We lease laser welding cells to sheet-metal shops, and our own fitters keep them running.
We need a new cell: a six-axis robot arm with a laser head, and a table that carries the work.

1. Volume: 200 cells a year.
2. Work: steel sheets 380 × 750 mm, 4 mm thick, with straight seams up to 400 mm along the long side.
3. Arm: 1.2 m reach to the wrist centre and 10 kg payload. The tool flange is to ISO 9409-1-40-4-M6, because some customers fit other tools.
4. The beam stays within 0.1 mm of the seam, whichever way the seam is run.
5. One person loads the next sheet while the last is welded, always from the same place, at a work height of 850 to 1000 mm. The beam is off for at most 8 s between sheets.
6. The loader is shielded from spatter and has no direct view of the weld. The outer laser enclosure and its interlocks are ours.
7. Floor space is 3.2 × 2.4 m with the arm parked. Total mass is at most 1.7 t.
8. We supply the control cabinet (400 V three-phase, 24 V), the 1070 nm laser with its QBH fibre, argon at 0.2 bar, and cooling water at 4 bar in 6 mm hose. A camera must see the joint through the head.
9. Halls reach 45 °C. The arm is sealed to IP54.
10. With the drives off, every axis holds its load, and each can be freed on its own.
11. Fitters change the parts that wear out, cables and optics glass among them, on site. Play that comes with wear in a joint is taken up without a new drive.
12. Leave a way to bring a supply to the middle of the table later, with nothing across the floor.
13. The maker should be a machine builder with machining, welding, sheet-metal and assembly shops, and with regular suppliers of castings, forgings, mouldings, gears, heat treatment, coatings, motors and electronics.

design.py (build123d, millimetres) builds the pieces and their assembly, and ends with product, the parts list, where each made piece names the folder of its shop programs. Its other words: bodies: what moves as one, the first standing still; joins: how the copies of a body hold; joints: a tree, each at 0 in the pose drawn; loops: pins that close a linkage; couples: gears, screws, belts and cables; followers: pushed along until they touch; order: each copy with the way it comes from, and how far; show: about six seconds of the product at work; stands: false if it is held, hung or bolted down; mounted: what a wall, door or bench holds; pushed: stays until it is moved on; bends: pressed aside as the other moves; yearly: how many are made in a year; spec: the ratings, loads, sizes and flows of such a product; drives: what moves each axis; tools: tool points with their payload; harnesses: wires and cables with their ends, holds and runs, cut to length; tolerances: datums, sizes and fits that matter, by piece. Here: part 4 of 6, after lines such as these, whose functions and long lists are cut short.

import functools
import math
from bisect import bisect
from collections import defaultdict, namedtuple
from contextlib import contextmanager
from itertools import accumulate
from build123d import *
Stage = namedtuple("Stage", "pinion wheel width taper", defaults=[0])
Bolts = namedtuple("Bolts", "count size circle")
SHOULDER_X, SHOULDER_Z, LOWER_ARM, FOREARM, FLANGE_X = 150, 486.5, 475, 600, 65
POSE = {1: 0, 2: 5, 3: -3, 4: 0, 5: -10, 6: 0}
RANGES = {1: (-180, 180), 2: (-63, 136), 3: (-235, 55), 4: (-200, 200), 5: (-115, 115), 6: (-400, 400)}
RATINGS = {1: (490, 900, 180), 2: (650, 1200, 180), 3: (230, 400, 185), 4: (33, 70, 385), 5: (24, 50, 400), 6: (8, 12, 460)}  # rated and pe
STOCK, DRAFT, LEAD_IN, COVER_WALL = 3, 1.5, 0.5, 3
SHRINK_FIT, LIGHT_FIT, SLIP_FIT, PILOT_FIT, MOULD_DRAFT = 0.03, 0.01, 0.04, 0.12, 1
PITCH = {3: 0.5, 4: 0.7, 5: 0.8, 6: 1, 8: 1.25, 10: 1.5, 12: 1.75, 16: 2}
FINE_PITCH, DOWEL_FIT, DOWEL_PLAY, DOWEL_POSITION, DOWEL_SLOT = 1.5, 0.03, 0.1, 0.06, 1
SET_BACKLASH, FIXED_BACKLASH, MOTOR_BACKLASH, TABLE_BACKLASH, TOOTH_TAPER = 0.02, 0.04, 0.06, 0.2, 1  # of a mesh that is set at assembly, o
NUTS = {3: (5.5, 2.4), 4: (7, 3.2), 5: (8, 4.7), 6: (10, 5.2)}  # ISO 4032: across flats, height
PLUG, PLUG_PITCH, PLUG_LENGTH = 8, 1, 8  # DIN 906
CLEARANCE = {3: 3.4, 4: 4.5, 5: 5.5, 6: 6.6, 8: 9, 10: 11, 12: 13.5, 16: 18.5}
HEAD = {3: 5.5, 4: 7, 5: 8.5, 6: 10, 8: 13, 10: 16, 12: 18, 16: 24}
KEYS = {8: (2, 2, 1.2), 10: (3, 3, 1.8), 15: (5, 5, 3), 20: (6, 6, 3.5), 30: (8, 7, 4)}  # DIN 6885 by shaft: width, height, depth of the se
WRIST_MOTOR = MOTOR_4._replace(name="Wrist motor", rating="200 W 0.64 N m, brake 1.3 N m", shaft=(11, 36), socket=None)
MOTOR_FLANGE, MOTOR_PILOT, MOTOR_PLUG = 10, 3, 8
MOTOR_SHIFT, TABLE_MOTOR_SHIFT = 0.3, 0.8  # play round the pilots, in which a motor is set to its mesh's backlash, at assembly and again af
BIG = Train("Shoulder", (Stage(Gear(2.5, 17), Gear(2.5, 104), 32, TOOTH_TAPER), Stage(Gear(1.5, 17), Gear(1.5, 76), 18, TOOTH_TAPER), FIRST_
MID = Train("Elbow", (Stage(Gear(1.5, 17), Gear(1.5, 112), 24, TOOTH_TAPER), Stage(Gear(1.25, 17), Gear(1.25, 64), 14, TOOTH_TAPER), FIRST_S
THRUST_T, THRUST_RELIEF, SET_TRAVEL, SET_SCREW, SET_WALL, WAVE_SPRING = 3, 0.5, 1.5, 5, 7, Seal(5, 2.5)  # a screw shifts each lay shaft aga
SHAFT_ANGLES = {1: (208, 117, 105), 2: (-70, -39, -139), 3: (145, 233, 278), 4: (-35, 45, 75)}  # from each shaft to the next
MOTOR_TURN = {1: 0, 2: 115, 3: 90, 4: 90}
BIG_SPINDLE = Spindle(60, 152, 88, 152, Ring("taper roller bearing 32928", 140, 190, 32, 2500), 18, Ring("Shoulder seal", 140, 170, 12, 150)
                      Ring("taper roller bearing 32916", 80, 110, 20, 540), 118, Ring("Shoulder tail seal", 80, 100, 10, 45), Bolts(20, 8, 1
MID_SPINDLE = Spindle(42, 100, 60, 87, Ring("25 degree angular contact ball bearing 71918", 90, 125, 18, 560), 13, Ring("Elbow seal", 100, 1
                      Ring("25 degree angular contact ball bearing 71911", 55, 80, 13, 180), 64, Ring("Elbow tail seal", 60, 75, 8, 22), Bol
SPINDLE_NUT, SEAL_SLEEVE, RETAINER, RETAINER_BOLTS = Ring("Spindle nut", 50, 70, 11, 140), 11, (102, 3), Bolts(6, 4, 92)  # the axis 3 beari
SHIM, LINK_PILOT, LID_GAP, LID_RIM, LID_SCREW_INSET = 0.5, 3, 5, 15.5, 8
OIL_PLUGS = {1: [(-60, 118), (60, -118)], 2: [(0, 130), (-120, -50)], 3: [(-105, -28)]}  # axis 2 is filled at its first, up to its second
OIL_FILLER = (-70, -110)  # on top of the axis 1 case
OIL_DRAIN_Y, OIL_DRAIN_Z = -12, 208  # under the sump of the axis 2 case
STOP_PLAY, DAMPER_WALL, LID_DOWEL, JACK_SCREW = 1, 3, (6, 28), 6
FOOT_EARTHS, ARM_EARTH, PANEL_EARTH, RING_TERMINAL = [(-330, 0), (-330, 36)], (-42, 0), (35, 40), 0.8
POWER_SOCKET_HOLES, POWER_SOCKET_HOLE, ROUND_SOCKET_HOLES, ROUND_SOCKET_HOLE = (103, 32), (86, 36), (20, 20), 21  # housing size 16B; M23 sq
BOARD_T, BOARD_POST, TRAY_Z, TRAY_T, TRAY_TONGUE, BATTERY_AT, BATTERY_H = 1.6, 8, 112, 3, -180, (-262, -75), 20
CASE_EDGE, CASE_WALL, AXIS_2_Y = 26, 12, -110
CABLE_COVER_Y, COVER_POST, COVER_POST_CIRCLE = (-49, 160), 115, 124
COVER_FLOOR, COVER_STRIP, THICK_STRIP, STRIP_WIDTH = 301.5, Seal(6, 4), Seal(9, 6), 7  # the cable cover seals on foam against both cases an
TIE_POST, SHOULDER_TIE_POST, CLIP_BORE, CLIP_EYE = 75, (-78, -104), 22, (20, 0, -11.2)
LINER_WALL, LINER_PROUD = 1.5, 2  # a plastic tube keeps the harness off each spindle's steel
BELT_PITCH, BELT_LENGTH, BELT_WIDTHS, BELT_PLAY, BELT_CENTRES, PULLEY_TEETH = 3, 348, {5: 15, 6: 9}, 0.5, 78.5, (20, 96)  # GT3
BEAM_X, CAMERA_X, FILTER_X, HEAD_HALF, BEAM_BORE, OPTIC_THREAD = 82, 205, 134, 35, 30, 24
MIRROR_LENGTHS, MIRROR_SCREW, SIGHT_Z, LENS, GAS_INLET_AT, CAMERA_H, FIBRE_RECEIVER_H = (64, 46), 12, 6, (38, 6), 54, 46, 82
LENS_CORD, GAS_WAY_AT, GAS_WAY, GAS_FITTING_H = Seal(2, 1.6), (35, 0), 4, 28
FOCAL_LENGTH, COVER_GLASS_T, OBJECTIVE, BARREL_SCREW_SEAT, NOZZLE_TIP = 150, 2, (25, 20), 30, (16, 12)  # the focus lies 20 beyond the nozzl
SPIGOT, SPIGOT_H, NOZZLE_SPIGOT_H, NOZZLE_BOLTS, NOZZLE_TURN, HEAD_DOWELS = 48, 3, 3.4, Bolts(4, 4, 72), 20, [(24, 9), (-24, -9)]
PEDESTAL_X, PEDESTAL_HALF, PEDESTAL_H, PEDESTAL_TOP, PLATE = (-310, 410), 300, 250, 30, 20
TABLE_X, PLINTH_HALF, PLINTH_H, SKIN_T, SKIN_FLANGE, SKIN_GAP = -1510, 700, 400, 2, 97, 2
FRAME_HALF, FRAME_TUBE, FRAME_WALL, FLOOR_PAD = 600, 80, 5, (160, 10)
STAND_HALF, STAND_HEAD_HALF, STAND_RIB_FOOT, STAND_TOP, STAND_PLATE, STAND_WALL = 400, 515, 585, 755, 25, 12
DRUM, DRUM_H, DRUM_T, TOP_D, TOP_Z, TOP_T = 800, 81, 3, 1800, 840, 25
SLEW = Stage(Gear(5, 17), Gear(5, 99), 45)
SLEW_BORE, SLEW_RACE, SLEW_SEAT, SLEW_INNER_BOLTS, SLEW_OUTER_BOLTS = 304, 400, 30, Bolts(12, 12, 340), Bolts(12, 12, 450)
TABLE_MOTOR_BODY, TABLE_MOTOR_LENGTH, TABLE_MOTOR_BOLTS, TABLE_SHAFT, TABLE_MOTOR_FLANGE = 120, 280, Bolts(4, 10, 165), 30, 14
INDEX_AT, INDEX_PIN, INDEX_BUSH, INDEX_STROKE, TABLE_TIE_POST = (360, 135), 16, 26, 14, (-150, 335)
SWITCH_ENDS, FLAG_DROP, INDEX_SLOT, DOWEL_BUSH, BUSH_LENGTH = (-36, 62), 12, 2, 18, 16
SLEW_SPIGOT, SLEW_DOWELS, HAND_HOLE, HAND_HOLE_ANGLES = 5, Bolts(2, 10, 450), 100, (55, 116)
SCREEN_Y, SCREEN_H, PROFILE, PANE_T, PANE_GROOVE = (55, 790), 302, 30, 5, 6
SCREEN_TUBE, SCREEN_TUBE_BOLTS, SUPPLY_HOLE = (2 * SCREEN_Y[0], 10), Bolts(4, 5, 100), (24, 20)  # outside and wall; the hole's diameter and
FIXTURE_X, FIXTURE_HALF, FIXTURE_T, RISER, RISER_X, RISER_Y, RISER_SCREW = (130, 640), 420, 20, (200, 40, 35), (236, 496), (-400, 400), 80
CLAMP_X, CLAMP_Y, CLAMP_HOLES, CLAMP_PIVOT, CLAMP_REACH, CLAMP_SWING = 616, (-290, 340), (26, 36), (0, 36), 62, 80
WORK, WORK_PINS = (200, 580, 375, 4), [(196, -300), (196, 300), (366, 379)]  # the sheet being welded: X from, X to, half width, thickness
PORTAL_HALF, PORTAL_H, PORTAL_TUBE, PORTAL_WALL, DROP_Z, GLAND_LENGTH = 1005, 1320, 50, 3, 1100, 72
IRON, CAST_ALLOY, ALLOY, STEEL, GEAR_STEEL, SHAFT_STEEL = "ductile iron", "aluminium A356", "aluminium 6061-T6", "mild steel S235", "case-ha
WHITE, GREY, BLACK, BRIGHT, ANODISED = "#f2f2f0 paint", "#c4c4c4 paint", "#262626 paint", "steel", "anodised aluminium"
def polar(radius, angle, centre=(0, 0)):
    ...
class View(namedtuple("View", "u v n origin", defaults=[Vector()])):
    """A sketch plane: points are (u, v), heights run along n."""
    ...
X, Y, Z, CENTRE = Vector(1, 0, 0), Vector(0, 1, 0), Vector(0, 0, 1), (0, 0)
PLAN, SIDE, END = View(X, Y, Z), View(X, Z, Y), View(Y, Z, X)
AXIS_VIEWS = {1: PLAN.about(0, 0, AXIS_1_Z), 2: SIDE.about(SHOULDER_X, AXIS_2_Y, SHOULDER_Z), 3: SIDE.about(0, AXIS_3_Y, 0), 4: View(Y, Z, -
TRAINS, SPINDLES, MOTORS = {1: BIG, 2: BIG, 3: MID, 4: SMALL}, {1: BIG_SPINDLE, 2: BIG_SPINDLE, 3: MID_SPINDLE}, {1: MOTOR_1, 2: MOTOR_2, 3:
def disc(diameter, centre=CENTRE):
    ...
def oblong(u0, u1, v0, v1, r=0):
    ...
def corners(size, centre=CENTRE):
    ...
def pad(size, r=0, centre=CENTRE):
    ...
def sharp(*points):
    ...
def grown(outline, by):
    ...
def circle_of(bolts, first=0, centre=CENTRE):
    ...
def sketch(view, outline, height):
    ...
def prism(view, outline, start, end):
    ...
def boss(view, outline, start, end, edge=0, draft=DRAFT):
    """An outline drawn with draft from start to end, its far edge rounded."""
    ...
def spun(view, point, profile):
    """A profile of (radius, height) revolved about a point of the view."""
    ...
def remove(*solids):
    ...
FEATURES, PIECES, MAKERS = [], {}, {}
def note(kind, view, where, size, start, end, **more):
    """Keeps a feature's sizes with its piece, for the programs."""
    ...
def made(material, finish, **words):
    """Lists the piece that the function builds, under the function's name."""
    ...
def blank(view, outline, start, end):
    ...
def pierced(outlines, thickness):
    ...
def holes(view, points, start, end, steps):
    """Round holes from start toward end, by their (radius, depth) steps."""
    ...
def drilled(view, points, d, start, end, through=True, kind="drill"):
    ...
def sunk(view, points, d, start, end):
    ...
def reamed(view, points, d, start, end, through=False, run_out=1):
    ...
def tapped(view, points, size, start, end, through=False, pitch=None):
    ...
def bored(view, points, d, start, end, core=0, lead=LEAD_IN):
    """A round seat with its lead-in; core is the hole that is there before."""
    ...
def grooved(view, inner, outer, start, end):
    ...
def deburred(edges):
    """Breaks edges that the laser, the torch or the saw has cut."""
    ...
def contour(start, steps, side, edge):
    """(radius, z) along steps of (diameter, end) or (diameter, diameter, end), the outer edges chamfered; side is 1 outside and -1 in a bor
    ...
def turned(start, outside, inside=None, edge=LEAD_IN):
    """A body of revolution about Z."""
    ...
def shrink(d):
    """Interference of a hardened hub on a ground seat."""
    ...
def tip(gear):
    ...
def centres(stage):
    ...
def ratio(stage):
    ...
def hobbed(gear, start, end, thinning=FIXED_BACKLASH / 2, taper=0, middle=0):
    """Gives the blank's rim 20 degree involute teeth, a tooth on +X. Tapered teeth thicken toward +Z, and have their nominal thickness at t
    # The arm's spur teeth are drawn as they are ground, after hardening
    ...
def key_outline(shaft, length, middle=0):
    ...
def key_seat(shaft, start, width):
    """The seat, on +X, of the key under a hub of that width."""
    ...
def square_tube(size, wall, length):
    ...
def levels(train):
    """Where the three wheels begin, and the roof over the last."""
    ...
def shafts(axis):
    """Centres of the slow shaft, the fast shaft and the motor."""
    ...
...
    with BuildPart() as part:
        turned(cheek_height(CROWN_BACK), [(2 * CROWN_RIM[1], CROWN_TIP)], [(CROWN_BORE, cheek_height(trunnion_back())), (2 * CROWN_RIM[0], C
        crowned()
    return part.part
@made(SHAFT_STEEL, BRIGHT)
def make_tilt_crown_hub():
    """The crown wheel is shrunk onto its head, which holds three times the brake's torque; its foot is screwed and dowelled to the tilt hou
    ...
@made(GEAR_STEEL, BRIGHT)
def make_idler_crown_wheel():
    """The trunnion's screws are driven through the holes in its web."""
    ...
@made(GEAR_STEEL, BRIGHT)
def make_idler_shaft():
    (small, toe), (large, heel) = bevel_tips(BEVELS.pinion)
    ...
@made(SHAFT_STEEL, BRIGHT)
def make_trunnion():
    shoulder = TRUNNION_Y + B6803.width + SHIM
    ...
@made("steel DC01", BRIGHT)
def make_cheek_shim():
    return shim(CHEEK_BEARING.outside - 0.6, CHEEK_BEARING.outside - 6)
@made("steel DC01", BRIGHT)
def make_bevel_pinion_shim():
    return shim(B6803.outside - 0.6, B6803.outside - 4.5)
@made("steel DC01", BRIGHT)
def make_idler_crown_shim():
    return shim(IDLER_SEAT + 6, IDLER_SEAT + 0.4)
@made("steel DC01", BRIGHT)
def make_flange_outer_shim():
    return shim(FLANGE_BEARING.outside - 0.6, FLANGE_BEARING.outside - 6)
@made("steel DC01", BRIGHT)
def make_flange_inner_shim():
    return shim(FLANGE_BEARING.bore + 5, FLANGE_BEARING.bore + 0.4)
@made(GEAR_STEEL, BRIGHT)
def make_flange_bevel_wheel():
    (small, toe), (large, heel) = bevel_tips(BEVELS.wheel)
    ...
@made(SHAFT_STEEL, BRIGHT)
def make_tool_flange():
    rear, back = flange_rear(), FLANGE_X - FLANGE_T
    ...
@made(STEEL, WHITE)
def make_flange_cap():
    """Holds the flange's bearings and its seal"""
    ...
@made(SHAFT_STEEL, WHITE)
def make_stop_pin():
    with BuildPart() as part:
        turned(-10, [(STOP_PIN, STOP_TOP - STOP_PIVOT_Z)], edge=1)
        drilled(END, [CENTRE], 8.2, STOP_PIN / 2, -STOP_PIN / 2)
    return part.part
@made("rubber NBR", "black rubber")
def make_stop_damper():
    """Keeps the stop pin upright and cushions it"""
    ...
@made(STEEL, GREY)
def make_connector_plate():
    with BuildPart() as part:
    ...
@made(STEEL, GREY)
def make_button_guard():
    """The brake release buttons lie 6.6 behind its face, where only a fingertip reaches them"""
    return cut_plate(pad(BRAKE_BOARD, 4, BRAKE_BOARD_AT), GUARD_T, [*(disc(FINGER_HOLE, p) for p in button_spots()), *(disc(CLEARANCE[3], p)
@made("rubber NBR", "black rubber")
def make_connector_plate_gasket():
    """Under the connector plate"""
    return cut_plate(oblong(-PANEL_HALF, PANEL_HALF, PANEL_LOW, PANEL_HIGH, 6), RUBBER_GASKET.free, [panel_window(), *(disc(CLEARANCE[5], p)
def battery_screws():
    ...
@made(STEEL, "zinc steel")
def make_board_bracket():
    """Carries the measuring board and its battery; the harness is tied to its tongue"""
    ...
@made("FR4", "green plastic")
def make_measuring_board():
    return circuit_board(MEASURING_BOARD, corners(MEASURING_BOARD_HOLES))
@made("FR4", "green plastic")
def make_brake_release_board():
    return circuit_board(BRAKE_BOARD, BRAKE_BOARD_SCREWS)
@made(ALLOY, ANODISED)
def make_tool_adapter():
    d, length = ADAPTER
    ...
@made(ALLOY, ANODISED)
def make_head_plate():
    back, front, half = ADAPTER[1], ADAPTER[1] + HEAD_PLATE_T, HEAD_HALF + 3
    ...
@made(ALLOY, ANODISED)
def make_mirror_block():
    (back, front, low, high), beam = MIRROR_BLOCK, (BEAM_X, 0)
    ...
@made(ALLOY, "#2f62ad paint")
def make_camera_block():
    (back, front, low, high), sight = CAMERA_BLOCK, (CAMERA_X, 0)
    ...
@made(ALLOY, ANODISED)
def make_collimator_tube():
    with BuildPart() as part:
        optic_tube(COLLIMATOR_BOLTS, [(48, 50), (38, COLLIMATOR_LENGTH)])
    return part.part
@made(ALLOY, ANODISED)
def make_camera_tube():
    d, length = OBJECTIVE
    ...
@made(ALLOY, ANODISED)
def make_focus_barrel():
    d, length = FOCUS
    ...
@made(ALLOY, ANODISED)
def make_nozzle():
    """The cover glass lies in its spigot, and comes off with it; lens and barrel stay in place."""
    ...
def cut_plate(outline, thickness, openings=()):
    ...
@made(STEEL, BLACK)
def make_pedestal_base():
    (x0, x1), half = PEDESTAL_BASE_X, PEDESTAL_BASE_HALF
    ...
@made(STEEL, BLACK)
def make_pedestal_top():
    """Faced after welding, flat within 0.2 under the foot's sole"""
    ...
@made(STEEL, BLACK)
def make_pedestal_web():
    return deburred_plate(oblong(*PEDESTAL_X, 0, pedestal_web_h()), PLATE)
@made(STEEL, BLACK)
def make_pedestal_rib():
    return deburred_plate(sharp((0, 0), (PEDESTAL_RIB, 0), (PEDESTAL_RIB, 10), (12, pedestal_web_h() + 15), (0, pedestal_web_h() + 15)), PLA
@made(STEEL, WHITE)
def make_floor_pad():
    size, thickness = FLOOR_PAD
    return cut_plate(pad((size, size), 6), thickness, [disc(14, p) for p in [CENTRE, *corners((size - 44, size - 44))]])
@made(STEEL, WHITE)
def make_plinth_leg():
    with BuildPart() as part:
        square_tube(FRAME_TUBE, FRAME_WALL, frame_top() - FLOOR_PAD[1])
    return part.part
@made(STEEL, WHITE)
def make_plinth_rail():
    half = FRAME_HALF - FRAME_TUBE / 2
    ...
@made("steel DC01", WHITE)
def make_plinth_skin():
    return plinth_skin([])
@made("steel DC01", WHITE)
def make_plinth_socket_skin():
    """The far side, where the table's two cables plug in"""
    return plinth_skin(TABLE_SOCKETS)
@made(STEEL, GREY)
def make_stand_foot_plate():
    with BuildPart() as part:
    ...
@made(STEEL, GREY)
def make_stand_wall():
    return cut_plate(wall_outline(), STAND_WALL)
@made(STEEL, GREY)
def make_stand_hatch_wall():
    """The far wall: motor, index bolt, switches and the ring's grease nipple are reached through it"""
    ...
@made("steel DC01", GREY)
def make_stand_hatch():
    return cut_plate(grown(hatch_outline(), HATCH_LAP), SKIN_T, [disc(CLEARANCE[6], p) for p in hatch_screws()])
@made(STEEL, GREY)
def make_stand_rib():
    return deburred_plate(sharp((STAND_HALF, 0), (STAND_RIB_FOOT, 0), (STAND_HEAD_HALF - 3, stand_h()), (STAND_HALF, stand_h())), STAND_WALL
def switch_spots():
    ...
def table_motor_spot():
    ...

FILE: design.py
@made(STEEL, GREY)
def make_stand_head_plate():
    with BuildPart() as part:
        blank(PLAN, pad((2 * STAND_HEAD_HALF,) * 2, 6), 0, STAND_PLATE)
        deburred(part.faces().filter_by(Plane.XY).edges())
        hand_holes = [disc(HAND_HOLE, polar(centres(SLEW), angle)) for angle in HAND_HOLE_ANGLES]  # to see and grease the teeth
        pierced([disc(SLEW_BORE - 40), disc(TABLE_MOTOR_BODY - 6, table_motor_spot()), *hand_holes], STAND_PLATE)
        bored(PLAN, [table_motor_spot()], TABLE_MOTOR_BODY + TABLE_MOTOR_SHIFT, STAND_PLATE, -0.5, TABLE_MOTOR_BODY - 6, 0)
        tapped(PLAN, circle_of(TABLE_MOTOR_BOLTS, 45, table_motor_spot()), TABLE_MOTOR_BOLTS.size, STAND_PLATE, 0, through=True)
        tapped(PLAN, [polar(*INDEX_AT)], 24, STAND_PLATE, 0, True, FINE_PITCH)
        tapped(PLAN, switch_spots(), 18, STAND_PLATE, 0, True, 1)
        tapped(PLAN, [TABLE_TIE_POST], 6, 0, 11)
    return part.part


@made(STEEL, GREY)
def make_slewing_seat():
    """Welded on the head plate; its face and spigot are then milled in one set-up with the motor's pilot"""
    top = SLEW_SEAT + SLEW_SPIGOT
    with BuildPart() as part:
        blank(PLAN, disc(SLEW_RACE - 6), 0, top)
        pierced([disc(SLEW_BORE - 24)], top)
        grooved(PLAN, SLEW_BORE - PILOT_FIT, SLEW_RACE, top, SLEW_SEAT)
        tapped(PLAN, circle_of(SLEW_INNER_BOLTS), SLEW_INNER_BOLTS.size, SLEW_SEAT, SLEW_SEAT - 20)
    return part.part


@made("steel DC01", GREY)
def make_drum():
    with BuildPart() as part:
        blank(PLAN, disc(DRUM), 0, DRUM_H)
        pierced([disc(DRUM - 2 * DRUM_T)], DRUM_H)
    return part.part


def both_stations(points):
    return [(side * x, side * y) for side in (1, -1) for x, y in points]


def screen_posts():
    return [(0, SCREEN_Y[0] + PROFILE / 2), (0, SCREEN_Y[1] - PROFILE / 2)]


def riser_screws():
    return [(x + side * RISER_SCREW, y) for x in RISER_X for y in RISER_Y for side in (-1, 1)]


@made(ALLOY, "aluminium")
def make_table_top():
    with BuildPart() as part:
        blank(PLAN, disc(TOP_D), 0, TOP_T)
        pierced([disc(70)], TOP_T)
        deburred(part.faces().filter_by(Plane.XY).edges())
        drilled(PLAN, circle_of(SLEW_OUTER_BOLTS, 15), CLEARANCE[12], TOP_T, 0)
        drilled(PLAN, both_stations(screen_posts()), CLEARANCE[8], TOP_T, 0)
        drilled(PLAN, circle_of(SCREEN_TUBE_BOLTS, 45), CLEARANCE[SCREEN_TUBE_BOLTS.size], TOP_T, 0)
        tapped(PLAN, both_stations(riser_screws()), 10, TOP_T, TOP_T - 17)
        reamed(PLAN, both_stations([polar(*INDEX_AT)]), INDEX_BUSH, TOP_T, 0, through=True)
        for spot, d in zip(circle_of(SLEW_DOWELS, 90), (SLEW_DOWELS.size + DOWEL_FIT, DOWEL_BUSH)):
            reamed(PLAN, [spot], d, TOP_T, 0, through=True)
        tapped(PLAN, [(side * x, side * y) for side, (x, y) in zip((1, -1), switch_spots())], 8, 0, 17)
    return part.part


def profile_slots():
    """The four T-slots of a 30 x 30 frame profile."""
    half, floor = PROFILE / 2, PROFILE / 2 - PANE_GROOVE - 2
    side = [(half, -half + 1), (half, -2.8), (half - 2, -2.8), (half - 2, -7.5), (half - 4, -7.5), (floor, -4), (floor, 4), (half - 4, 7.5), (half - 2, 7.5), (half - 2, 2.8), (half, 2.8), (half, half - 1)]
    return [p for c, s in ((1, 0), (0, 1), (-1, 0), (0, -1)) for p in ((c * x - s * y, s * x + c * y) for x, y in side)]


def frame_profile(length):
    core = [polar(3.4, 15 * k) for k in range(24)]
    note("saw", PLAN, CENTRE, 0, 0, length, section={"type": "polygon", "outline": profile_slots(), "holes": [core]})
    extrude(sketch(PLAN, sharp(*profile_slots()), 0) - sketch(PLAN, disc(6.8), 0), length, dir=Z)


@made("aluminium 6063-T6", ANODISED)
def make_screen_upright():
    length = SCREEN_H - 2 * PROFILE
    with BuildPart() as part:
        frame_profile(length)
        tapped(PLAN, [CENTRE], 8, 0, 18)
        tapped(PLAN, [CENTRE], 8, length, length - 18)
    return part.part


@made("aluminium 6063-T6", ANODISED)
def make_screen_rail():
    with BuildPart() as part:
        frame_profile(SCREEN_Y[1] - SCREEN_Y[0])
        deburred([edge for end in part.faces().filter_by(Plane.XY) for edge in end.outer_wire().edges()])
        drilled(SIDE, [(0, y - SCREEN_Y[0]) for _, y in screen_posts()], CLEARANCE[8], PROFILE / 2, -PROFILE / 2)
    return part.part


@made("acrylic", "#7a6238 plastic")
def make_screen_pane():
    """Amber laser filter acrylic to EN 12254, optical density 6 or more at 1070 nm"""
    margin = PROFILE - PANE_GROOVE - 1.5
    return cut_plate(oblong(SCREEN_Y[0] + margin, SCREEN_Y[1] - margin, margin - 0.5, SCREEN_H - margin, 2), PANE_T)


@made(ALLOY, "aluminium")
def make_screen_tube():
    """Closes the gap between the screens, round the drop tube; a later supply leaves it at its foot"""
    (d, wall), (hole, height) = SCREEN_TUBE, SUPPLY_HOLE
    with BuildPart() as part:
        note("saw", PLAN, CENTRE, 0, 0, SCREEN_H, section={"type": "tube", "d": d, "wall": wall})
        extrude(sketch(PLAN, disc(d), 0) - sketch(PLAN, disc(d - 2 * wall), 0), SCREEN_H, dir=Z)
        tapped(PLAN, circle_of(SCREEN_TUBE_BOLTS, 45), SCREEN_TUBE_BOLTS.size, 0, 12)
        drilled(END, [(0, height)], hole, d / 2, -d / 2)
    return part.part


@made(ALLOY, "aluminium")
def make_fixture_riser():
    length, width, height = RISER
    with BuildPart() as part:
        note("saw", PLAN, CENTRE, 0, -length / 2, length / 2, section={"type": "rect", "w": width, "h": height})
        extrude(sketch(PLAN, pad((width, height)), 0), length / 2, both=True)
        drilled(SIDE, [(0, -RISER_SCREW), (0, RISER_SCREW)], CLEARANCE[10], height / 2, -height / 2)
    return part.part


@made(ALLOY, "aluminium")
def make_fixture_plate():
    with BuildPart() as part:
        blank(PLAN, oblong(*FIXTURE_X, -FIXTURE_HALF, FIXTURE_HALF, 10), 0, FIXTURE_T)
        deburred(part.faces().filter_by(Plane.XY).edges())
        drilled(PLAN, riser_screws(), CLEARANCE[10], FIXTURE_T, 0)
        tapped(PLAN, [p for y in CLAMP_Y for p in corners(CLAMP_HOLES, (CLAMP_X, y))], 6, FIXTURE_T, FIXTURE_T - 11)
        reamed(PLAN, WORK_PINS, 8, FIXTURE_T, 0, through=True)
    return part.part


@made(STEEL, WHITE)
def make_portal_post():
    with BuildPart() as part:
        square_tube(PORTAL_TUBE, PORTAL_WALL, PORTAL_H - PORTAL_TUBE - FLOOR_PAD[1])
    return part.part


@made(STEEL, WHITE)
def make_portal_beam():
    length = 2 * PORTAL_HALF + PORTAL_TUBE
    with BuildPart() as part:
        square_tube(PORTAL_TUBE, PORTAL_WALL, length)
        drilled(SIDE, [(0, length / 2 + y) for y in (-PORTAL_HALF, 0, PORTAL_HALF)], 24, PORTAL_TUBE / 2, PORTAL_TUBE / 2 - PORTAL_WALL)  # an empty way for a later supply to the fixtures
    return part.part


@made(STEEL, WHITE)
def make_drop_tube():
    length = PORTAL_H - PORTAL_TUBE - DROP_Z
    with BuildPart() as part:
        note("saw", PLAN, CENTRE, 0, 0, length, section={"type": "tube", "d": PORTAL_TUBE, "wall": PORTAL_WALL})
        extrude(sketch(PLAN, disc(PORTAL_TUBE), 0) - sketch(PLAN, disc(PORTAL_TUBE - 2 * PORTAL_WALL), 0), length, dir=Z)
    return part.part


@made(STEEL, GREY)
def make_drop_gland():
    with BuildPart() as part:
        turned(-GLAND_LENGTH, [(36, -48), (58, 0), (PORTAL_TUBE - 2 * PORTAL_WALL - 0.6, 10)], [(22, 10)], 1)
    return part.part


# ================================================================ Bought pieces


def bought(name, sold_as, build, *sizes, **words):
    """Lists a bought piece, and gives its name."""
    PIECES[name], MAKERS[name] = {"bought": sold_as, **words}, functools.partial(build, *sizes)
    return name


def thread(size, start, end, male=False, pitch=None):
    return {"male": male, "d": size, "pitch": pitch or PITCH[size], "from": list(start), "to": list(end)}


def lathed(*profile):
    revolve(Face(Wire.make_polygon([(r, 0, z) for r, z in profile])), Axis.Z)


def hexagon(across):
    return sharp(*(polar(across / math.sqrt(3), 60 * k) for k in range(6)))


def make_cap_screw(size, length):
    r, head, key = size / 2, HEAD[size] / 2, {3: 2.5, 4: 3, 5: 4, 6: 5}.get(size, size - 2)
    with BuildPart() as part:
        lathed((0, -length), (r - 0.4, -length), (r, 0.4 - length), (r, 0), (head, 0), (head, 0.9 * size), (head - 0.1 * size, size), (0, size))
        remove(prism(PLAN, hexagon(key), 0.45 * size, size))
    return part.part


def make_set_screw(size, length):
    with BuildPart() as part:
        lathed((0, -length), (size / 2 - 0.7, -length), (size / 2, 0.7 - length), (size / 2, 0), (0, 0))
        remove(prism(PLAN, hexagon(size / 2), -3, 0))
    return part.part


def make_oil_plug():
    with BuildPart() as part:
        turned(-12, [(12, 0), (17, 3)])
        remove(prism(PLAN, hexagon(6), -4, 3))
    return part.part


def make_nut(size, across, height):
    return cut_plate(hexagon(across), height, [disc(size)])


def make_slotted_nut(bore, outside, width):
    with BuildPart() as part:
        turned(0, [(outside, width)], [(bore, width)])
        remove(*(prism(PLAN, pad((6, 6), 0, p), 0, width) for p in circle_of(Bolts(4, 0, outside + 1))))
    return part.part


def make_o_ring(bore, cord):
    with BuildPart() as part:
        Torus((bore + cord) / 2, cord / 2)
    return part.part


def make_dowel(d, length):
    with BuildPart() as part:
        turned(0, [(d, length)], edge=0.4)
    return part.part


def make_race(seat, race, width, ball):
    """A bearing ring from its seat to its race."""
    edge, middle = math.copysign(0.3, race - seat), width / 2
    half = [(seat / 2, middle - 0.3), (seat / 2 + edge, middle), (race / 2 - edge, middle), (race / 2, middle - 0.3), (race / 2, ball / 2), (race / 2 - ball / 5, ball / 2)]
    with BuildPart() as part:
        add(spun(PLAN, CENTRE, [(r, middle - z) for r, z in half] + [(r, middle + z) for r, z in half[::-1]]))
    return part.part


def make_ring(bore, outside, width, edge=0):
    with BuildPart() as part:
        turned(0, [(outside, width)], [(bore, width)], edge)
    return part.part


def make_lip_seal(seal):
    lip, back = seal.bore / 2, seal.outside / 2
    wall = min(2, (back - lip) / 3)
    with BuildPart() as part:
        lathed((lip + 0.5, 0), (back, 0), (back, seal.width), (back - wall, seal.width), (back - wall, wall), (lip + wall + 0.5, wall), (lip + wall, seal.width - 0.5), (lip, seal.width - 0.5), (lip, seal.width - 1.5))
    return part.part


def make_key(shaft, length):
    _, height, depth = KEYS[shaft]
    with BuildPart() as part:
        blank(END, key_outline(shaft, length), shaft / 2 - depth, shaft / 2 - depth + height)
    return part.part


def make_stud(outline, length, size, stud, socket=0):
    """A spacer, buffer or plug that stands on z = 0 with its thread below."""
    with BuildPart() as part:
        blank(PLAN, outline, 0, length)
        if stud:
            blank(PLAN, disc(size), 0, -stud)
        if socket:
            remove(prism(PLAN, disc(size), length, length - socket))
    return part.part


def rotor_steps(motor, play):
    """Shaft, magnet stack, brake disc and resolver core."""
    d, length = max(motor.shaft[0], 14) + play, motor.length
    return [(d, 24 - play), (motor.square * 0.55 + 8 * play, length * 0.72 + play), (d, length - 18 - play), (motor.square * 0.6 + 8 * play, length - 13 + play), (d, length + motor.cap[1] - 8 + play)]


def make_stator(motor):
    half, notch = motor.square / 2, motor.circle / math.sqrt(8) - HEAD[motor.screw] / 2 - 1.5
    with BuildPart() as part:
        blank(PLAN, pad((motor.square,) * 2, half - motor.circle / math.sqrt(8)), 0, motor.length)
        remove(*(prism(PLAN, pad((40, 40), HEAD[motor.screw] / 2 + 1, p), MOTOR_FLANGE, motor.length) for p in corners((2 * notch + 40,) * 2)))
        add(boss(PLAN, disc(motor.cap[0]), motor.length, motor.length + motor.cap[1], 3, 0))
        blank(PLAN, disc(motor.pilot), 0, -MOTOR_PILOT)
        add([prism(END, pad((22, 16), 2, (0, z)), half - 1, half + MOTOR_PLUG) for z in motor.sockets])
        remove(spun(PLAN, CENTRE, [(0, -MOTOR_PILOT), *contour(-MOTOR_PILOT, rotor_steps(motor, 0.06), 1, 0), (0, rotor_steps(motor, 0.06)[-1][-1])]))
        drilled(PLAN, motor_screws(motor), CLEARANCE[motor.screw], MOTOR_FLANGE, 0)
    return part.part


def make_rotor(motor):
    d, length = motor.shaft
    with BuildPart() as part:
        turned(-length, [(d, -MOTOR_PILOT), *rotor_steps(motor, 0)], edge=0.3)
        if motor.socket:
            shank, depth, screw = motor.socket
            holes(PLAN, [CENTRE], -length, 0, [(shank / 2, 0), (shank / 2, depth), (screw / 2, depth), (screw / 2, depth + 10)])
    return part.part


def make_motor_pulley(width):
    d, teeth = pulley_d(PULLEY_TEETH[0]), PULLEY_TEETH[0]
    with BuildPart() as part:
        turned(-6, [(d + 4, 0), (d, width), (d + 4, width + 1)], [(WRIST_MOTOR.shaft[0] - shrink(WRIST_MOTOR.shaft[0]), width + 1)], 0.3)
        belt_teeth(teeth, 0, width)
    return part.part


def make_belt(width):
    inside = [(0, 0, pulley_d(PULLEY_TEETH[1]) / 2), (BELT_CENTRES, 0, pulley_d(PULLEY_TEETH[0]) / 2)]
    with BuildPart() as part:
        blank(PLAN, grown(inside, 1.3), 0, width)
        pierced([inside], width)
    return part.part

def make_power_socket():
    opening = pad(POWER_SOCKET_HOLE, 3)
    with BuildPart() as part:
        blank(PLAN, pad((POWER_SOCKET_HOLES[0] + 10, 43), 4), 0, 4)
        blank(PLAN, grown(opening, 3.5), 4, 18)
        remove(prism(PLAN, opening, 8, 18))
        blank(PLAN, grown(opening, -1), 0, -20)
        drilled(PLAN, corners(POWER_SOCKET_HOLES), CLEARANCE[4], 4, 0)
    return part.part


def make_round_socket():
    with BuildPart() as part:
        blank(PLAN, pad((27, 27), 3), 0, 3)
        turned(-14, [(20, 1), (22, 18)], [(0, 6), (19, 18)])
        drilled(PLAN, corners(ROUND_SOCKET_HOLES), 3.2, 3, 0)
    return part.part


def make_button_cap():
    with BuildPart() as part:
        lathed((0, 0.6), (4, 0.6), (4.5, 0), (6.5, 0), (6.5, 0.5), (4.8, 0.5), (4, 1.4), (0, 1.4))
    return part.part


def make_cable_clip():
    with BuildPart() as part:
        blank(PLAN, oblong(-8, CLIP_EYE[0], -7.5, 7.5), 0, 2)
        blank(SIDE, disc(CLIP_BORE + 4, CLIP_EYE[::2]), -7.5, 7.5)
        drilled(SIDE, [CLIP_EYE[::2]], CLIP_BORE, -7.5, 7.5)
        drilled(PLAN, [CENTRE], CLEARANCE[6], 2, 0)
    return part.part


def make_battery():
    with BuildPart() as part:
        blank(PLAN, pad((82, 14), 4), 0, 3)
        add(boss(PLAN, pad((58, 36), 4), 0, BATTERY_H, 3, 0))
        drilled(PLAN, [(x - BATTERY_AT[0], 0) for x, _ in battery_screws()], CLEARANCE[3], 3, 0)
    return part.part


def make_mirror(length, middle):
    """A 45 degree mirror in its sleeve; Z runs down from the block's top."""
    with BuildPart() as part:
        turned(SPIGOT_H + 0.5, [(BEAM_BORE, length)], [(24, length)], 0.3)
        remove(prism(END, disc(18, (0, middle)), 0, BEAM_BORE))
        add(Solid.make_cylinder(25, 2, Plane((0, 0, middle), Y, (-1, 0, 1 if length < 50 else -1))) & prism(PLAN, disc(26), 0, length))
    return part.part


def make_round_unit(*steps):
    with BuildPart() as part:
        turned(steps[0], list(steps[1:]))
    return part.part


def make_gas_fitting():
    with BuildPart() as part:
        turned(-9, [(12, 0), (22, 14), (17, GAS_FITTING_H)], [(6, 10), (8, GAS_FITTING_H)])
    return part.part


def make_water_fitting():
    with BuildPart() as part:
        turned(-6, [(PLUG, 0), (12, 16)], [(4.5, 4), (6, 16)])
    return part.part


def make_nozzle_tip():
    size, length = NOZZLE_TIP
    with BuildPart() as part:
        turned(-7, [(size, 0), (31, 20, length)], [(10, length)])
    return part.part


def make_camera():
    with BuildPart() as part:
        turned(-8, [(OPTIC_THREAD, 0), (36, 5)])
        blank(PLAN, pad((44, 44), 5), 4, CAMERA_H)
        add(boss(PLAN, disc(40), CAMERA_H, CAMERA_H + 20, 4, 0))
    return part.part


def make_slewing_inner():
    with BuildPart() as part:
        lathed((SLEW_BORE / 2, 0), (SLEW_RACE / 2, 0), (SLEW_RACE / 2, 17.5), (SLEW_RACE / 2 + 10, 27.5), (SLEW_RACE / 2, 37.5), (SLEW_RACE / 2, SLEW.width), (SLEW_BORE / 2, SLEW.width))
        sunk(PLAN, circle_of(SLEW_INNER_BOLTS), 20, SLEW.width, SLEW.width - 11)
        drilled(PLAN, circle_of(SLEW_INNER_BOLTS), CLEARANCE[12], SLEW.width, 0)
        add(spun(SIDE, (0, 27.5), [(r, SLEW_BORE / 2 - out) for r, out in ((0, -1), (5, -1), (5, 5), (2.4, 8), (3.2, 11), (2, 13), (0, 13))]))  # its grease nipple
    return part.part


def make_slewing_outer():
    race = SLEW_RACE / 2 + 0.05
    with BuildPart() as part:
        lathed((race, 0), (tip(SLEW.wheel) / 2, 0), (tip(SLEW.wheel) / 2, SLEW.width), (race, SLEW.width), (race, 27.5), (race + 10, 17.5), (race, 7.5))
        sunk(PLAN, circle_of(SLEW_OUTER_BOLTS, 15), 12, SLEW.width, SLEW.width - 24)
        reamed(PLAN, circle_of(SLEW_DOWELS, 90), SLEW_DOWELS.size, SLEW.width, SLEW.width - 17)
        hobbed(SLEW.wheel, 0, SLEW.width, TABLE_BACKLASH / 2)
    return part.part


def make_table_motor():
    """Its flange lies under the head plate, whose top is z = 0, so that it comes out downward with its pinion."""
    with BuildPart() as part:
        blank(PLAN, pad((140, 140), 12), -STAND_PLATE, -STAND_PLATE - TABLE_MOTOR_FLANGE)
        blank(PLAN, disc(TABLE_MOTOR_BODY), 0, -130)
        blank(PLAN, pad((80, 80), 10), -130, -TABLE_MOTOR_LENGTH)
        add([prism(PLAN, pad((22, 16), 2, (x, 0)), -TABLE_MOTOR_LENGTH, -TABLE_MOTOR_LENGTH - MOTOR_PLUG) for x in (-16, 16)])
        holes(PLAN, [CENTRE], 0, -60, [(20.03, 0), (20.03, 9.95), (35, 9.95), (35, 60.05)])
        drilled(PLAN, circle_of(TABLE_MOTOR_BOLTS, 45), CLEARANCE[10], -STAND_PLATE, -STAND_PLATE - TABLE_MOTOR_FLANGE)
    return part.part


def table_pinion_z():
    return TOP_Z - SLEW.width - 4 - STAND_TOP


def make_table_motor_shaft():
    with BuildPart() as part:
        turned(-60, [(69, -10), (40, table_pinion_z()), (TABLE_SHAFT + SHRINK_FIT, table_pinion_z() + SLEW.width)])
        key_seat(TABLE_SHAFT, table_pinion_z() + 1, 42)
    return part.part


@made(GEAR_STEEL, BRIGHT)
def make_table_pinion():
    return lay_wheel(Stage(None, SLEW.pinion, SLEW.width), TABLE_SHAFT, TABLE_BACKLASH)


def make_index_bolt():
    """Screwed through the head plate from above; z = 0 is the plate's top."""
    with BuildPart() as part:
        turned(-36, [(24, 0), (50, 62)], [(0, 5), (30.1, 15.05 + INDEX_STROKE), (INDEX_PIN + 0.06, 62)])
    return part.part


def make_slotted_bush(outside, slot):
    """Its slot lies along the table's radius, so that a pin in it fixes the angle alone."""
    with BuildPart() as part:
        turned(0, [(outside + SHRINK_FIT, BUSH_LENGTH)], edge=1)
        pierced([[(side * INDEX_SLOT / 2, 0, slot / 2) for side in (1, -1)]], BUSH_LENGTH)
    return part.part


def make_clamp_base():
    with BuildPart() as part:
        blank(PLAN, pad((40, 50), 4), 0, 3)
        blank(SIDE, [(*CLAMP_PIVOT, 10), (-16, 5, 3), (16, 5, 3)], -8, 8)
        remove(prism(SIDE, oblong(-30, 30, 14, 80), -4.1, 4.1))
        blank(SIDE, disc(8, CLAMP_PIVOT), -10, 10)
        drilled(PLAN, corners(CLAMP_HOLES), CLEARANCE[6], 3, 0)
    return part.part


def make_clamp_lever():
    with BuildPart() as part:
        blank(SIDE, [(*CLAMP_PIVOT, 9), (-CLAMP_REACH, CLAMP_PIVOT[1] - 8, 7)], -4, 4)
        blank(SIDE, [(*CLAMP_PIVOT, 8), (14, 62, 6)], -4, 4)
        blank(SIDE, [(14, 62, 9), (24, 84, 11)], -8, 8)
        add(spun(PLAN, (-CLAMP_REACH, 0), [(0, WORK[3]), (9, WORK[3]), (7, 16), (3.5, 16), (3.5, 52), (0, 52)]))
        remove(prism(SIDE, disc(8.1, CLAMP_PIVOT), -5, 5))
    return part.part


def make_round_head_screw(size, length, head, height):
    with BuildPart() as part:
        lathed((0, -length), (size / 2 - 0.5, -length), (size / 2, 0.5 - length), (size / 2, 0), (head / 2, 0), (head / 2, 0.15 * height), (0.45 * head, 0.4 * height), (0.2 * head, height), (0, height))
        remove(prism(PLAN, hexagon(0.6 * size), 0.3 * height, height))
    return part.part


def make_work_sheet():
    x0, x1, half, thickness = WORK
    return cut_plate(oblong(x0, x1, -half, half, 10), thickness)


def make_tube_cap():
    with BuildPart() as part:
        blank(PLAN, pad((PORTAL_TUBE,) * 2, 2 * PORTAL_WALL), 0, 3)
        blank(PLAN, grown(pad((PORTAL_TUBE,) * 2, 2 * PORTAL_WALL), -PORTAL_WALL), 0, -10)
    return part.part


# ================================================================ Placing: frames, copies and steps

FOOT_FRAME = Pos(0, 0, PEDESTAL_H) * Rot(0, 0, 180)
SHOULDER_FRAME = FOOT_FRAME * Rot(0, 0, POSE[1])
ARM_FRAME = SHOULDER_FRAME * Pos(SHOULDER_X, 0, SHOULDER_Z) * Rot(0, POSE[2], 0)
ELBOW_FRAME = ARM_FRAME * Pos(0, 0, LOWER_ARM) * Rot(0, POSE[3], 0)
FOREARM_FRAME = ELBOW_FRAME * Rot(POSE[4], 0, 0)
WRIST_FRAME = FOREARM_FRAME * Pos(FOREARM, 0, 0)
TILT_FRAME = WRIST_FRAME * Rot(0, POSE[5], 0)
FLANGE_FRAME = TILT_FRAME * Rot(POSE[6], 0, 0)
HEAD_FRAME = FLANGE_FRAME * Pos(FLANGE_X, 0, 0)
TABLE_FRAME = Pos(TABLE_X, 0, 0)

PLACES, BODIES, MOTOR_PLACES = defaultdict(list), defaultdict(list, ground=[]), {}
JOINS, JOINTS, COUPLES, LOOPS, DRIVES, ORDER = [], [], [], [], [], [[]]


def seen(view, frame):
    """The view as it lies in the product."""
    origin = (frame * Pos(view.origin)).position
    return View(*((frame * Pos(view.origin + way)).position - origin for way in view[:3]), origin)


def xyz(vector):
    return [round(c, 6) for c in vector]


def put(piece, on, place, **joins):
    """Places a copy on a body, with its joins (press=copy, weld=[copies]), and gives its name."""
    PLACES[piece].append(place)
    name = f"{piece}-{len(PLACES[piece])}"
    BODIES[on].append(name)
    JOINS.extend([name, other, how] for how, others in joins.items() for other in ([others] if isinstance(others, str) else others))
    return name


def step(names, way=None, travel=200):
    ORDER[-1].append({"put": [names] if isinstance(names, str) else names, **({"from": xyz(way), "travel": travel} if way else {})})
    return names


@contextmanager
def aside(name, way=None, travel=300, path=None):
    """What is put within is built on the bench, and goes in as one."""
    ORDER.append([])
    yield
    steps = ORDER.pop()
    ORDER[-1] += [{"group": name, "steps": steps}, {"put": ["@" + name], **({"path": [xyz(move) for move in path]} if path else {"from": xyz(way), "travel": travel})}]


def screws(size, length, on, view, points, height, way, travel=None, sideways=0, grade=""):
    """Cap screws whose heads bear at that height, on the side way of the view; under an overhang they are brought in sideways."""
    piece = bought(f"Screw M{size}x{length}{grade}, thread lock", f"ISO4762 M{size}x{length}{grade}", make_cap_screw, size, length)
    names = [put(piece, on, view.seat(p, height, way)) for p in points]
    if sideways:
        ORDER[-1] += [{"put": [name], "path": [xyz(view.n * way * (length + 2)), xyz((view.at(p, 0) - view.origin).normalized() * sideways)]} for name, p in zip(names, points)]
    else:
        step(names, view.n * way, travel or length + 30)


def set_screw(length, on, view, point, tip_at, way, size=5):
    piece = bought(f"Set screw M{size}x{length}, thread lock", f"ISO4026 M{size}x{length}", make_set_screw, size, length)
    step(put(piece, on, view.seat(point, tip_at + way * length, way)), view.n * way)


def nuts(size, on, view, points, height, way):
    piece = bought(f"Nut M{size}, thread lock", f"ISO4032 M{size}", make_nut, size, *NUTS[size])
    step([put(piece, on, view.seat(p, height, way)) for p in points], view.n * way, 40)


def dowels(d, length, on, view, points, height, way, into):
    piece = bought(f"Dowel {d}x{length}", f"ISO2338 {d}x{length}", make_dowel, d, length)
    return step([put(piece, on, view.seat(p, height, way), press=into) for p in points], view.n * way, length + 10)


def bearing(ring, place, shaft, housing):
    """Both rings of a bearing; shaft and housing are (body, copy), and a ring that slides has no copy."""
    race, size = round(ring.bore + 0.32 * (ring.outside - ring.bore), 1), ring.name.split()[-1]
    sold_as, words = (ring.name, {"material": "bearing steel 100Cr6", "finish": BRIGHT}) if ring.grams else (f"BEARING {size}", {})
    if any(ring in train.bearings + train.lid_bearings for train in TRAINS.values()):
        inner, outer = (make_race, ring.bore, race, ring.width, ring.width / 4 + 0.02), (make_race, ring.outside, race + 0.06, ring.width, ring.width / 4)
    else:
        inner, outer = (make_ring, ring.bore, race, ring.width, 0.3), (make_ring, race + 0.06, ring.outside, ring.width, 0.3)
    return [put(bought(f"Bearing {size} {half} ring", sold_as, *shape, **words, **({"grams": round(share * ring.grams)} if ring.grams else {})), on, place, press=seat)
            for half, shape, share, (on, seat) in (("inner", inner, 0.35, shaft), ("outer", outer, 0.65, housing))]


def lip_seal(seal, on, place, housing):
    piece = bought(seal.name, f"radial lip seal {seal.bore} x {seal.outside} x {seal.width}", make_lip_seal, seal, material="rubber NBR", finish="black rubber", grams=seal.grams)
    return put(piece, on, place, press=housing)


def key(shaft, length, on, place, into, endways=False):
    width, height, depth = KEYS[shaft]
    piece = bought(f"Key {width}x{length}", f"parallel key DIN 6885 A {width} x {height} x {length}", make_key, shaft, length, material="steel C45", finish=BRIGHT)
    name, view = put(piece, on, place, press=into), seen(PLAN, place)
    ORDER[-1].append({"put": [name], "path": [xyz(move) for move in ([view.u * (depth + 0.1), view.n * 40] if endways else [view.u * 40])]})


def posts(size, length, on, view, points, height, way, stud=None):
    stud, across = 1.5 * size if stud is None else stud, {3: 5.5, 6: 10}[size]
    socket = min(2 * size, length - 1.5) if stud else length
    piece = bought(f"Spacer M{size}x{length}", f"hexagon spacer M{size} x {length}", make_stud, hexagon(across), length, size, stud, socket, material="free-cutting steel 11SMnPb30", finish="zinc steel",
                   threads=[thread(size, (0, 0, length), (0, 0, length - socket))] + [thread(size, (0, 0, 0), (0, 0, -stud), True)] * bool(stud))
    return step([put(piece, on, view.seat(p, height, way)) for p in points], view.n * way, 60)


def hinge(name, on, moves, at, axis, **more):
    JOINTS.append({"name": name, "type": "hinge", "on": on, "moves": moves, "at": xyz(at), "axis": xyz(axis), **more})


def main_axis(axis, on, moves, at, way):
    hinge(f"axis {axis}", on, moves, at, way, range=[end - POSE[axis] for end in RANGES[axis]])


def mesh(follows, drive, by, *between):
    COUPLES.append({"follows": follows, "drive": drive, "ratio": by, "between": list(between)})


def meshing_turn(turn, gear, toward, mate):
    """The turn at which the mate, lying that way, meshes with a gear at its turn."""
    return (toward + 180 + (180 + (toward - turn) * gear.teeth) / mate.teeth) % (360 / mate.teeth)


def servo(axis, on, place, **drive):
    """Places the motor of an axis, and lists its drive."""
    motor, (rated, peak, speed) = MOTORS[axis], RATINGS[axis]
    sold_as, floor = f"AC servo motor 400 V {motor.rating}, with resolver and shaft seal", motor.socket and motor.socket[1] - motor.shaft[1]
    threads = {"threads": [thread(motor.socket[2], (0, 0, floor), (0, 0, floor + 10))]} if motor.socket else {}
    stator = put(bought(f"{motor.name} stator", sold_as, make_stator, motor, material="aluminium", finish=WHITE if axis < 3 else BLACK, grams=round(0.75 * motor.grams)), on, place)
    rotor = put(bought(f"{motor.name} rotor", sold_as, make_rotor, motor, material="steel", finish=BRIGHT, grams=round(0.25 * motor.grams), **threads), f"rotor {axis}", place)
    DRIVES.append({"joint": f"axis {axis}", "by": [stator, rotor], "rated": rated, "peak": peak, "speed": speed, "brake": True, **drive})
    MOTOR_PLACES[axis] = (stator, place)
    return step([stator, rotor])


# ================================================================ Building the spur trains


def spindle_turn(axis):
    return {2: -POSE[2], 3: POSE[3]}.get(axis, 0)


def train_turns(axis):
    turns = [spindle_turn(axis)]
    for stage, angle in zip(TRAINS[axis].stages, SHAFT_ANGLES[axis]):
        turns.append(meshing_turn(turns[-1], stage.wheel, angle, stage.pinion))
    return turns[1:]


def lay_name(axis, k, what):
    return "Forearm lay wheel" if (axis, what) == (4, "wheel") else f"{TRAINS[axis].name} {('slow', 'fast')[k]} {what}"


def lay_copy(axis, k, what):
    return f"{lay_name(axis, k, what)}-{2 if axis == 2 or (axis, k, what) == (4, 1, 'wheel') else 1}"


def lay_body(axis, k):
    return f"{('slow', 'fast')[k]} shaft {axis}"


def lay_backings(axis, view, case, side):
    """The thrust discs or the springs behind the lay shafts' outer rings, on the lid's side (-1) or the motor's; grease keeps them in their seats."""
    train = TRAINS[axis]
    for k, spot in enumerate(shafts(axis)[:2]):
        ring, back, floor = lay_stack(train, k, side)
        if side == train.set_from:
            backing = put(f"Thrust disc {ring.outside}", case, view.seat(spot, back + side * THRUST_T, -side))
        else:
            spring = bought(f"Wave spring {ring.outside}", f"bearing preload wave spring for a {ring.outside} bore, free height {WAVE_SPRING.free}, {6 * ring.outside} N at {WAVE_SPRING.fitted}",
                            make_ring, round(0.8 * ring.outside), ring.outside - 0.6, WAVE_SPRING.fitted, material="spring steel", finish="blackened steel", grams=round(ring.outside**2 / 400))
            backing = put(spring, case, view.seat(spot, floor, -side))
        step(backing, -view.n * side, 60)


def set_backlash(axis, view, case):
    """Each screw is turned until its shaft's mesh just runs free all round, the slow shaft's first, and is locked."""
    train, side = TRAINS[axis], TRAINS[axis].set_from
    for k, spot in enumerate(shafts(axis)[:2]):
        disc_at = lay_stack(train, k, side)[1] + side * THRUST_T
        set_screw(16 if axis in SPINDLES else 8, case, view, spot, disc_at, side, SET_SCREW)
        if axis in SPINDLES:
            nuts(SET_SCREW, case, view, [spot], set_nut_seat(train, k), side)
        else:
            set_screw(8, case, view, spot, disc_at + 8 * side, side, SET_SCREW)


def lay_shafts(axis, view, case):
    """Each shaft gets its wheel and both bearings on the bench press. The wheels overlap their neighbours' bearings, so the shafts are set into mesh from the side, in a nest."""
    train = TRAINS[axis]
    for k, spot in enumerate(shafts(axis)[:2]):
        on, start, width = lay_body(axis, k), levels(train)[k + 1], train.stages[k + 1].width
        place = view.seat(spot, 0, turn=train_turns(axis)[k])
        with aside(on, view.at(polar(1, SHAFT_ANGLES[axis][k]), 0) - view.origin, 150):
            shaft = step(put(lay_name(axis, k, "shaft"), on, place))
            key(train.seats[k], width - 2, on, place * Pos(0, 0, start + width / 2), shaft)
            step(put(lay_name(axis, k, "wheel"), on, place * Pos(0, 0, start), press=shaft), view.n)
            for side in (-1, 1):
                ring, back, _ = lay_stack(train, k, side)
                step(bearing(ring, view.seat(spot, back, -side), (on, shaft), (case, [])), view.n * side, 60)


def train_joints(axis, view, case, wheel, way, sense):
    """Hinges and meshes of a train; sense is 1 where the case walks round a standing wheel."""
    train, chain = TRAINS[axis], [f"axis {axis}", lay_body(axis, 0), lay_body(axis, 1), f"rotor {axis}"]
    pinions = [lay_copy(axis, 0, "shaft"), lay_copy(axis, 1, "shaft"), "Forearm motor pinion-1" if axis == 4 else f"Motor pinion-{axis}"]
    wheels = [wheel, lay_copy(axis, 0, "wheel"), lay_copy(axis, 1, "wheel")]
    for k, stage in enumerate(train.stages):
        hinge(chain[k + 1], case, chain[k + 1], view.at(shafts(axis)[k], levels(train)[k] if k < 2 else train.top), way)
        mesh(chain[k + 1], chain[k], ratio(stage) * (-1 if k else sense), pinions[k], wheels[k])


def train_motor(axis, view, case):
    train, motor, spot, on = TRAINS[axis], MOTORS[axis], shafts(axis)[2], f"rotor {axis}"
    nose, (_, depth, screw) = levels(train)[2] - 1, motor.socket
    with aside(f"motor {axis}", view.n):
        _, rotor = servo(axis, case, view.seat(spot, train.top, turn=MOTOR_TURN[axis]))
        step(put("Forearm motor pinion" if axis == 4 else "Motor pinion", on, view.seat(spot, nose, turn=train_turns(axis)[2]), press=rotor), -view.n)
        screws(screw, 30 if axis == 4 else 35, on, view, [spot], nose + screw, -1)
    screws(motor.screw, {8: 20, 5: 18, 4: 18}[motor.screw], case, view, motor_screws(motor, spot, MOTOR_TURN[axis]), train.top + MOTOR_FLANGE, 1, motor.length + 40)


def oil_plugs(on, view, points, height, way):
    plug = bought("Oil plug", "screw plug DIN 908 M12 x 1.5 with seal", make_oil_plug, material="steel", finish="zinc steel", threads=[thread(12, (0, 0, 0), (0, 0, -12), True, FINE_PITCH)])
    step([put(plug, on, view.seat(p, height, way)) for p in points], view.n * way)


def flush_plugs(on, view, points, height, way):
    plug = bought("Flush plug", f"sealed socket plug DIN 906 M{PLUG} x {PLUG_PITCH}", make_set_screw, PLUG, PLUG_LENGTH, material="steel", finish="zinc steel", threads=[thread(PLUG, (0, 0, 0), (0, 0, -PLUG_LENGTH), True, PLUG_PITCH)])
    step([put(plug, on, view.seat(p, height, way)) for p in points], view.n * way, 30)


def put_output_wheel(axis, view, link, spindle):
    return put(f"{TRAINS[axis].name} output wheel", link, view.seat(CENTRE, levels(TRAINS[axis])[0], turn=spindle_turn(axis)), press=spindle)


def output_wheel_screws(axis, view, link):
    train, bolts = TRAINS[axis], SPINDLES[axis].wheel_bolts
    screws(bolts.size, 30 if axis < 3 else 20, link, view, circle_of(bolts, 15 + spindle_turn(axis)), levels(train)[0] + train.stages[0].width / 2, 1)


def spindle_liner(axis, view, link, spindle):
    bore, length = SPINDLES[axis].bore, spindle_end(axis) + 2 * LINER_PROUD
    tube = bought(f"{TRAINS[axis].name} spindle liner", f"polyamide tube {bore} x {LINER_WALL}, {length} long", make_ring, bore - 2 * LINER_WALL, bore + SHRINK_FIT, length, LEAD_IN, material="PA6", finish="black plastic")
    step(put(tube, link, view.seat(CENTRE, -LINER_PROUD), glue=spindle), view.n)


def close_case(axis, view, case):
    # Lid, motor and setting screws are bedded in liquid sealant, and the case is filled with gear oil ISO VG 320; neither is drawn
    screws(SPINDLES[axis].lid_screw, 25, case, view, lid_screws(axis), lid_face(axis) + 1, -1)
    oil_plugs(case, view, OIL_PLUGS[axis], lid_face(axis) + 1, -1)
    set_backlash(axis, view, case)


def shoulder_case(axis, view, link, housing):
    """The lid takes up the meshed train, and carries it into a gear case of the shoulder; gives the output wheel."""
    # The dowels lead the lid, and the lay bearings' outer rings slide into their seats
    spindle, case, out, shaft = BIG_SPINDLE, "shoulder", -view.n, (link, f"Shoulder spindle-{axis}")
    step(bearing(spindle.tail_bearing, view.seat(CENTRE, spindle.tail_at), shaft, (case, housing)), out)
    lay_backings(axis, view, case, 1)
    dowels(*LID_DOWEL, case, view, lid_dowels(axis), BIG.floor + 10, -1, housing)
    with aside(f"train {axis}", out):
        spindle_liner(axis, view, link, step(put("Shoulder spindle", link, view.seat(CENTRE, 0, turn=spindle_turn(axis)))))
        wheel = step(put_output_wheel(axis, view, *shaft), view.n)
        output_wheel_screws(axis, view, link)
        lay_shafts(axis, view, case)
        with aside(f"lid {axis}", out):
            lid = step(put(f"Axis {axis} lid", case, SHOULDER_FRAME))
            step(put("Shoulder preload shim", case, view.seat(CENTRE, spindle.bearing_at - SHIM)), view.n)
            step(bearing(spindle.bearing, view.seat(CENTRE, spindle.bearing_at), shaft, (case, lid)), view.n)
            lay_backings(axis, view, case, -1)
    close_case(axis, view, case)
    step(lip_seal(spindle.seal, case, view.seat(CENTRE, LID_GAP + 0.5), lid), out)
    step(lip_seal(spindle.tail_seal, case, view.seat(CENTRE, spindle.length - 1, -1), housing), view.n, 40)
    return wheel


def elbow_case(view):
    """The axis 3 lid brings its spindle to the meshed wheels, and carries them into the elbow housing; gives the output wheel."""
    spindle, case, link, out = MID_SPINDLE, "elbow", "lower arm", -view.n
    housing, shaft, under = step(put("Elbow housing", case, ELBOW_FRAME)), (link, "Elbow spindle-1"), spindle.tail_at - RETAINER[1]
    step(bearing(spindle.tail_bearing, view.seat(CENTRE, spindle.tail_at), shaft, (case, housing)), out)
    step(put("Elbow bearing retainer", case, view.seat(CENTRE, under)), out)
    screws(RETAINER_BOLTS.size, 12, case, view, circle_of(RETAINER_BOLTS), under, -1)
    lay_backings(3, view, case, 1)
    dowels(*LID_DOWEL, case, view, lid_dowels(3), MID.floor + 10, -1, housing)
    with aside("train 3", out):
        wheel = step(put_output_wheel(3, view, *shaft))
        lay_shafts(3, view, case)
        with aside("lid 3", out):
            lid = step(put("Axis 3 lid", case, ELBOW_FRAME))
            step(bearing(spindle.bearing, view.seat(CENTRE, spindle.bearing_at), shaft, (case, lid)), out)
            step(lip_seal(spindle.seal, case, view.seat(CENTRE, LID_GAP + 0.5), lid), out)
            spindle_liner(3, view, link, step(put("Elbow spindle", link, view.seat(CENTRE, 0, turn=spindle_turn(3))), out))
            lay_backings(3, view, case, -1)
        output_wheel_screws(3, view, link)
    close_case(3, view, case)
    step(put("Elbow seal sleeve", link, view.seat(CENTRE, spindle_nut_at() - SEAL_SLEEVE)), view.n, 40)  # its bore is wetted with sealant
    step(lip_seal(spindle.tail_seal, case, view.seat(CENTRE, spindle.length - 1, -1), housing), view.n, 40)
    name, bore, outside, width, grams = SPINDLE_NUT
    nut = bought(name, f"self-locking slotted shaft nut M{bore} x {FINE_PITCH}", make_slotted_nut, bore, outside, width, material="steel", finish="zinc steel", grams=grams, threads=[thread(bore, (0, 0, 0), (0, 0, width), pitch=FINE_PITCH)])
    step(put(nut, link, view.seat(CENTRE, spindle_nut_at())), view.n, 40)
    return wheel


# ================================================================ Building the arm


def foam_strip(name, build, width, seal):
    return bought(name, f"self-adhesive EPDM foam strip {width} x {seal.free}", build, material="foam", finish="light grey foam")


def build_shoulder():
    one, two = (seen(AXIS_VIEWS[axis], SHOULDER_FRAME) for axis in (1, 2))
    housing = step(put("Shoulder housing", "shoulder", SHOULDER_FRAME))
    main_axis(1, "ground", "shoulder", one.at(CENTRE, BIG.floor), one.n)
    main_axis(2, "shoulder", "lower arm", two.at(CENTRE, -AXIS_2_Y), two.n)
    train_joints(1, one, "shoulder", shoulder_case(1, one, "ground", housing), one.n, 1)
    train_joints(2, two, "shoulder", shoulder_case(2, two, "lower arm", housing), two.n, -1)
    oil_plugs("shoulder", one, [OIL_FILLER], BIG.top - 5, 1)
    oil_plugs("shoulder", seen(PLAN, SHOULDER_FRAME), [oil_drain()], OIL_DRAIN_Z, -1)
    train_motor(1, one, "shoulder")
    train_motor(2, two, "shoulder")
    for name, build, seal, under, way in (("Cable cover floor seal", make_cable_cover_floor_seal, THICK_STRIP, housing, one.n - one.u * 0.6), ("Cable cover seal", make_cable_cover_seal, COVER_STRIP, housing, two.n),
                                          ("Motor plug seal", make_motor_plug_seal, THICK_STRIP, MOTOR_PLACES[1][0], one.u)):
        step(put(foam_strip(name, build, STRIP_WIDTH, seal), "shoulder", SHOULDER_FRAME, glue=under), way, 60)
    posts(6, COVER_POST, "shoulder", two, cover_posts(), BIG.top, 1)
    posts(6, TIE_POST, "shoulder", two, [SHOULDER_TIE_POST], BIG.top + 3, 1)


def round_socket(name, sold_as, view, spot, height, way, screw=6):
    step(put(bought(name, sold_as, make_round_socket, material="brass", finish="nickel", grams=45), "ground", view.seat(spot, height, way)), view.n * way)
    screws(3, screw, "ground", view, corners(ROUND_SOCKET_HOLES, spot), height + 3 * way, way)


def earth_screws(on, view, points, height):
    """Each head stands off the bare metal by the thickness of one ring terminal."""
    step([put(bought("Earth screw", "ISO4762 M5x8", make_cap_screw, 5, 8), on, view.seat(p, height - RING_TERMINAL, -1)) for p in points], -view.n, 160)


def earth_stud(view, point, outside, inside):
    """A screw through a panel, locked by a nut on a masked, bare spot; a second nut holds the ring terminal."""
    way = math.copysign(1, inside - outside)
    step(put(bought("Earth stud", "ISO4762 M5x16", make_cap_screw, 5, 16), "ground", view.seat(point, outside, -way)), view.n * -way, 40)
    for height in (0, NUTS[5][1] + RING_TERMINAL):
        step(put(bought("Earth nut", "ISO4032 M5", make_nut, 5, *NUTS[5]), "ground", view.seat(point, inside + way * height, way)), view.n * way, 40)
